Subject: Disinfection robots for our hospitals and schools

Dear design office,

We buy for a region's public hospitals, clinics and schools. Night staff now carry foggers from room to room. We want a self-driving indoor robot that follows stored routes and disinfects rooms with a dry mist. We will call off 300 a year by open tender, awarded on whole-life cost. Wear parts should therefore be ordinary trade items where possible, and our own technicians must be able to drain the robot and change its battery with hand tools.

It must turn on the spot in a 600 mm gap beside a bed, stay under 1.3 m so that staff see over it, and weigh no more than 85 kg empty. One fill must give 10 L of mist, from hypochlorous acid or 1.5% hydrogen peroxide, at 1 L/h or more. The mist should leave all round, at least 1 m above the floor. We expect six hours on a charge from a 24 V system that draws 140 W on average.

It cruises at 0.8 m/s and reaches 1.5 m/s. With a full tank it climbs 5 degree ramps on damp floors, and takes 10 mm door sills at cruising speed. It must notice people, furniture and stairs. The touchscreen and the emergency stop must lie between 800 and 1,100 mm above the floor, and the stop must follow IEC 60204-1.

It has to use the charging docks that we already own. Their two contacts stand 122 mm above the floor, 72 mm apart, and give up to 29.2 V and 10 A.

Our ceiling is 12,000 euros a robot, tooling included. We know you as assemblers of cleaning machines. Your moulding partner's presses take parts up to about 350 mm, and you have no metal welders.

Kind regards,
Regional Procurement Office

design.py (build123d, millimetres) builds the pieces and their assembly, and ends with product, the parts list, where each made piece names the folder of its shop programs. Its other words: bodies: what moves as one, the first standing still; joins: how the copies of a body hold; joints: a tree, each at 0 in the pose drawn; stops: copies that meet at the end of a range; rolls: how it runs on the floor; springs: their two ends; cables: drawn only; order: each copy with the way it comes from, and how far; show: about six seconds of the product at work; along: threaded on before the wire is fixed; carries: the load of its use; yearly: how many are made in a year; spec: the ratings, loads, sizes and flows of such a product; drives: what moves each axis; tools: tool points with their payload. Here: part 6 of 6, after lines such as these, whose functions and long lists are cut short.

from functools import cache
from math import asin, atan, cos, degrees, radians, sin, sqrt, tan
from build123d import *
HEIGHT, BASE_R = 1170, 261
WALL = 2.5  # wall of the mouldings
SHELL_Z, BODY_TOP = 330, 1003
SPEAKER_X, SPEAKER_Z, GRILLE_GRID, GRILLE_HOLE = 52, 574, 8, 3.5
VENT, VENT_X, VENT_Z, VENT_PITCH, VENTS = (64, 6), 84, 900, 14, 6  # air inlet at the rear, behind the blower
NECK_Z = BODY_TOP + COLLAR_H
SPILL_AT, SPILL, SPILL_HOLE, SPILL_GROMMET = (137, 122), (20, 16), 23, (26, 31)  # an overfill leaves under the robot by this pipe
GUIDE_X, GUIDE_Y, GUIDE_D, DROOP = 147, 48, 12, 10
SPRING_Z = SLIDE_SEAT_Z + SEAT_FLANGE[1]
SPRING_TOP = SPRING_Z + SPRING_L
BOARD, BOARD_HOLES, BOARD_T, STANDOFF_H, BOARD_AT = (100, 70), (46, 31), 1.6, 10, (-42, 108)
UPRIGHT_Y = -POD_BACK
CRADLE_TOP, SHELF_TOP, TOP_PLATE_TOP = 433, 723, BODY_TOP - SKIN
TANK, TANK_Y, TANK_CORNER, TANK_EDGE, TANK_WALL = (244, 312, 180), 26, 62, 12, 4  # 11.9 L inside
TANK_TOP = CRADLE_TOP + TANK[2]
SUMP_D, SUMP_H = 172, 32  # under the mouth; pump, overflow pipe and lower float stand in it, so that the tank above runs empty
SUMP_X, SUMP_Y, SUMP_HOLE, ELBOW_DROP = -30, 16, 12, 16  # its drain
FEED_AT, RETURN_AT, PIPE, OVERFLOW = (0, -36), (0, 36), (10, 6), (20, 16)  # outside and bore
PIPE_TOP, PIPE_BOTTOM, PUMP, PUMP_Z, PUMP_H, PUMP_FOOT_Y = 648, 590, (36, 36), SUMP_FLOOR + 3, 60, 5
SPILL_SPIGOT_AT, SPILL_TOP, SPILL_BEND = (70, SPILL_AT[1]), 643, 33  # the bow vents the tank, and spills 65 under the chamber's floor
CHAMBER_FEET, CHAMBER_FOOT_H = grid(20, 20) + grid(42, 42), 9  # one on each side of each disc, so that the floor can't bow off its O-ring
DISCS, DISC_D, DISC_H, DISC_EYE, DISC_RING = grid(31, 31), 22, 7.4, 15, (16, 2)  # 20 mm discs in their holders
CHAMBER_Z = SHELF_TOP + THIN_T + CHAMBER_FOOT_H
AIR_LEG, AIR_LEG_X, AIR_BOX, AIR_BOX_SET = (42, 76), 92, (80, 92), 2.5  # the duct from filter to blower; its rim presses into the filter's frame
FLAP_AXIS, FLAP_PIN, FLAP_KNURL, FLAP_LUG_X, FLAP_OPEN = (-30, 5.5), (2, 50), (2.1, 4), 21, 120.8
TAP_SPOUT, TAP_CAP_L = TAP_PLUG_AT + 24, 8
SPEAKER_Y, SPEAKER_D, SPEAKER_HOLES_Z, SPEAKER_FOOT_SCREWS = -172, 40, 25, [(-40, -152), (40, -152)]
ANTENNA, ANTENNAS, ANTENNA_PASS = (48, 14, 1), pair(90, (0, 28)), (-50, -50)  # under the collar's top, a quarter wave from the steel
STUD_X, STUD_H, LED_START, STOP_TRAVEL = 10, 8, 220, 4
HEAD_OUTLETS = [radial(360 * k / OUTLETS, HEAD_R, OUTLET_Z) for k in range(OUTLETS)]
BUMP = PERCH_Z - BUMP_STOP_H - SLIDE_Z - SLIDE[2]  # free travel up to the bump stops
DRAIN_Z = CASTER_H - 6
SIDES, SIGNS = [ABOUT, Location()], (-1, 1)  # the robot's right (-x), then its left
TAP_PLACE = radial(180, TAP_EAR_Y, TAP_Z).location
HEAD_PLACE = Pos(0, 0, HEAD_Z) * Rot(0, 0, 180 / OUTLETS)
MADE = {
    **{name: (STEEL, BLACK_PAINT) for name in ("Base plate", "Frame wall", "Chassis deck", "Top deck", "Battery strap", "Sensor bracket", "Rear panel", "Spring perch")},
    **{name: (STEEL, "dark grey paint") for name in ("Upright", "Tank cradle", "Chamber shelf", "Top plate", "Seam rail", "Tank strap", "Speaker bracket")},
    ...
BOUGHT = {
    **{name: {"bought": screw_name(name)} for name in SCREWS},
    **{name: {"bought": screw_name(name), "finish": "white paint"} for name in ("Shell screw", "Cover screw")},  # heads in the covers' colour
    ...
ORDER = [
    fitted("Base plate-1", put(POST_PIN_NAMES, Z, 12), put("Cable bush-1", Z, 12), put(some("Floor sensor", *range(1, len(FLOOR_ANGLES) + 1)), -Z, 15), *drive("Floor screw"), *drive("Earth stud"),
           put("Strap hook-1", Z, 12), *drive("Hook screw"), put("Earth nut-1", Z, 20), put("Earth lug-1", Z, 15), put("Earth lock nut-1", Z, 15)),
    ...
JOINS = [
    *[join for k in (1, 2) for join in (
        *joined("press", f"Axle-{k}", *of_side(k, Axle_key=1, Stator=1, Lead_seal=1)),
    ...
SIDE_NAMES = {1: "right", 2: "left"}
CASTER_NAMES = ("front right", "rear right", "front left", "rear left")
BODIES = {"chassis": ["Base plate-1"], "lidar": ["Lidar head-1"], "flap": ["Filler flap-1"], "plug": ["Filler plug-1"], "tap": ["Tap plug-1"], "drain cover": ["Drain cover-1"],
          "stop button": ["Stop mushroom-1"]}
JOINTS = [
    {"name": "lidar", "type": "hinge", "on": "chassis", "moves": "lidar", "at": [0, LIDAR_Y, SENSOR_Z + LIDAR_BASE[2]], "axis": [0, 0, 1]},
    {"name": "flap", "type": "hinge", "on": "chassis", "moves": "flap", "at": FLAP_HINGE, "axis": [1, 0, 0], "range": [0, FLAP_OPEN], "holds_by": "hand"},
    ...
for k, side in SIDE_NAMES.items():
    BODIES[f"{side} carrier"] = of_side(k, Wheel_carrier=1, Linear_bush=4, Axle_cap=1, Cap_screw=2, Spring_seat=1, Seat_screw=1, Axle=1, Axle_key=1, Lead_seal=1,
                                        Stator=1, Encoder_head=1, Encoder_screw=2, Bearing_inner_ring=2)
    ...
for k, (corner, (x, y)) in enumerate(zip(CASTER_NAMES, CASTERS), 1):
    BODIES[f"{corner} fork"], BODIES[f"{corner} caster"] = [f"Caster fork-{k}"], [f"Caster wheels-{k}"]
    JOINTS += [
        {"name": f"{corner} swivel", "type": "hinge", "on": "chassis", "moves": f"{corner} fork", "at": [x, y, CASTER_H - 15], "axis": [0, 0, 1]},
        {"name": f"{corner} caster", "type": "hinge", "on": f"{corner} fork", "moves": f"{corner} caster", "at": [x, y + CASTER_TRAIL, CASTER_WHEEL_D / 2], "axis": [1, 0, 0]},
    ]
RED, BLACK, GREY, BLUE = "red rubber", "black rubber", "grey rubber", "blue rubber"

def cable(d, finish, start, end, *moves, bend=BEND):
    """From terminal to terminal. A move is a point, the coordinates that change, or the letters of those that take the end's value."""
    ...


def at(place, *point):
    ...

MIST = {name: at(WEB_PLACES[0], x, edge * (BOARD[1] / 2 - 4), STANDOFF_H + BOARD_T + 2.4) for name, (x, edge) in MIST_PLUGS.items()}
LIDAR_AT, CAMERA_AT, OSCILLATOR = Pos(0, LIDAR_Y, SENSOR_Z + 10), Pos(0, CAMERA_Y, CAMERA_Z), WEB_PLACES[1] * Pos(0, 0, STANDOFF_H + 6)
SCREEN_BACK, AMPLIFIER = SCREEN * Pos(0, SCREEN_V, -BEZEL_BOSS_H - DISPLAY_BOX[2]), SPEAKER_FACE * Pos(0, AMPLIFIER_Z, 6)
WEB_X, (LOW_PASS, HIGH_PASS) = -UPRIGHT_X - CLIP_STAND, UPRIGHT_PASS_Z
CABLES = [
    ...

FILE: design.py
    cable(4.5, BLACK, MIST["oscillator"], at(OSCILLATOR, MIST["oscillator"].Y, BOARD[1] / 2 - 4), {"z": 835}, {"y": 4.6, "z": 872}, {"z": HIGH_PASS}, {"x": -110}, {"x": -60, "y": 40}, {"x": -25},
          {"x": 25, "z": 955}, {"x": 70}, {"x": 128, "y": 0}, {"z": HIGH_PASS}, "x", {"z": 872}, {"y": MIST["oscillator"].Y, "z": 835}),
    *[cable(2.5, BLACK, (x, y, CHAMBER_Z - CHAMBER_FOOT_H), at(OSCILLATOR, y * (1.2 if x < 0 else 0.6), 4 - BOARD[1] / 2), {"z": 713}, *([{"y": y * 1.8}] if x < 0 else []), {"x": 75},
            (120, y * (0.155 if x < 0 else 0.05), LOW_PASS), "x", {"z": 690}, {"y": y * (1.2 if x < 0 else 0.6), "z": 735}) for x, y in DISCS],
    # sound and radio
    *[cable(3, finish, at(SCREEN_BACK, 54 + x, -30), at(AMPLIFIER, x, 15), at(SCREEN_BACK, 54 + x, -30, -74), {"z": 765}, {"x": x, "y": at(AMPLIFIER, 0, 0).Y, "z": 660})
      for x, finish in ((-3, GREY), (3, BLACK))],  # line level, and 12 V
    *[cable(1.6, finish, at(AMPLIFIER, side * (12 - 2 * n), 15), (side * (SPEAKER_X - SPEAKER_D / 2), at(AMPLIFIER, 0, 0).Y, SPEAKER_Z + n), "z")
      for side in SIGNS for n, finish in ((-1, RED), (1, BLACK))],
    *[cable(1.2, BLACK, (x - side * 18, y, NECK_Z - WALL - ANTENNA[2]), at(SCREEN_BACK, side * 8 - 20, 40), {"z": BODY_TOP + 9}, {"y": ANTENNA_PASS[1]}, {"x": ANTENNA_PASS[0] + 2 * side},
            {"z": 960}, at(SCREEN_BACK, side * 8 - 20, 40, -20)) for side, (x, y) in zip(SIGNS, ANTENNAS)],
]

product = {
    "name": "Dry-mist disinfection robot",
    "yearly": 300,
    "pieces": {**{name: {"folder": name.lower().replace(" ", "_"), "material": material, "finish": finish} for name, (material, finish) in MADE.items()}, **BOUGHT},
    "bodies": BODIES,
    "joins": JOINS,
    "joints": JOINTS,
    "stops": [
        *[{"joint": f"{side} suspension", "at": BUMP, "between": [f"Wheel carrier-{k}", f"Bump stop-{2 * k}"]} for k, side in SIDE_NAMES.items()],
        *[{"joint": f"{side} suspension", "at": -DROOP, "between": [f"Wheel carrier-{k}", f"Droop stop-{2 * k}"]} for k, side in SIDE_NAMES.items()],
        {"joint": "flap", "at": 0, "between": ["Filler flap-1", "Filler cup-1"]},
        {"joint": "flap", "at": FLAP_OPEN, "between": ["Filler flap-1", "Collar-1"]},
        {"joint": "plug", "at": 0, "between": ["Filler plug-1", "Filler cup-1"]},
        {"joint": "drain cover", "at": 0, "between": ["Drain cover-1", "Rear shell-1"]},
        *[{"joint": "stop button", "at": at, "between": ["Stop mushroom-1", "Stop switch-1"]} for at in (0, STOP_TRAVEL)],
    ],
    "springs": [{"copy": f"Wheel spring-{k}", "from": [f"{side} carrier", [SIGNS[k - 1] * GUIDE_X, 0, SPRING_Z]], "to": ["chassis", [SIGNS[k - 1] * GUIDE_X, 0, SPRING_TOP]]} for k, side in SIDE_NAMES.items()],
    "drives": [
        *[{"joint": f"{side} wheel", "by": [f"Stator-{k}", f"Magnet ring-{k}"], "rated": 5, "peak": 15, "speed": 1200, "brake": False} for k, side in SIDE_NAMES.items()],  # 200 rpm, direct drive
        {"joint": "lidar", "by": ["Lidar base-1", "Lidar head-1"], "rated": 0.005, "peak": 0.01, "speed": 3600, "brake": False},
    ],
    "rolls": {"along": [0, -1, 0], "wheels": [*([f"{side} wheel", f"Tyre-{k}"] for k, side in SIDE_NAMES.items()), *([f"{corner} caster", f"Caster wheels-{k}"] for k, corner in enumerate(CASTER_NAMES, 1))]},

    "tools": [{"on": "Tank-1", "at": [0, TANK_Y, CRADLE_TOP + TANK[2] / 2], "payload_kg": 11}],  # 10 L to mist, and what stays in chamber and sump
    "carries": [{"on": ["Tank-1"], "newtons": 110}],
    "cables": CABLES,
    "order": ORDER,
    "show": [
        {"move": {"flap": 110}, "seconds": 0.5}, {"move": {"plug": 60}, "seconds": 0.4}, {"move": {"plug": 0}, "seconds": 0.4}, {"move": {"flap": 0}, "seconds": 0.4},
        {"light": True, "move": {"lidar": 360}, "seconds": 0.4},
        {"move": {"roll": 600, "lidar": 1440}, "seconds": 1.6},
        {"move": {"roll": 700, "lidar": 1620, "right suspension": BUMP, "left suspension": BUMP}, "seconds": 0.3},
        {"move": {"roll": 800, "lidar": 1800, "right suspension": 0, "left suspension": 0}, "seconds": 0.3},
        {"move": {"roll": 750, "lidar": 2160, **{f"{corner} swivel": 180 for corner in CASTER_NAMES}}, "seconds": 0.6},
        {"move": {"roll": 0, "lidar": 3240}, "seconds": 1.6},
    ],
    "spec": {
        "size": [2 * BASE_R, 2 * BASE_R, HEIGHT], "grams": 75000, "volts": 24, "watts": 140, "run_hours": 6,
        "flows": [
            {"of": "air", "bar": 0.002, "in": [AIR_LEG_X, UPRIGHT_Y + 25, VENT_Z], "out": list(at(HEAD_PLACE * HEAD_OUTLETS[0].location, 0, 0, -2)), "bore": 12},  # carries the mist
            {"of": "water", "bar": 0.1, "in": [*FEED_AT, PUMP_Z + 20], "out": [*FEED_AT, CHAMBER_Z + 1], "bore": 5},
            {"of": "water", "bar": 0.02, "in": [SUMP_X, SUMP_Y, CRADLE_TOP - SUMP_H], "out": list(at(TAP_PLACE, 0, 0, TAP_SPOUT - 3)),
             "open": {"drain cover": 60, "tap": 90}, "shut": {"tap": 0}, "bore": 7},
            {"of": "water", "bar": 0.01, "in": [*SPILL_SPIGOT_AT, TANK_TOP], "out": [*SPILL_AT, DRAIN_Z + 3], "bore": 15},  # an overfill
        ],
    },
}
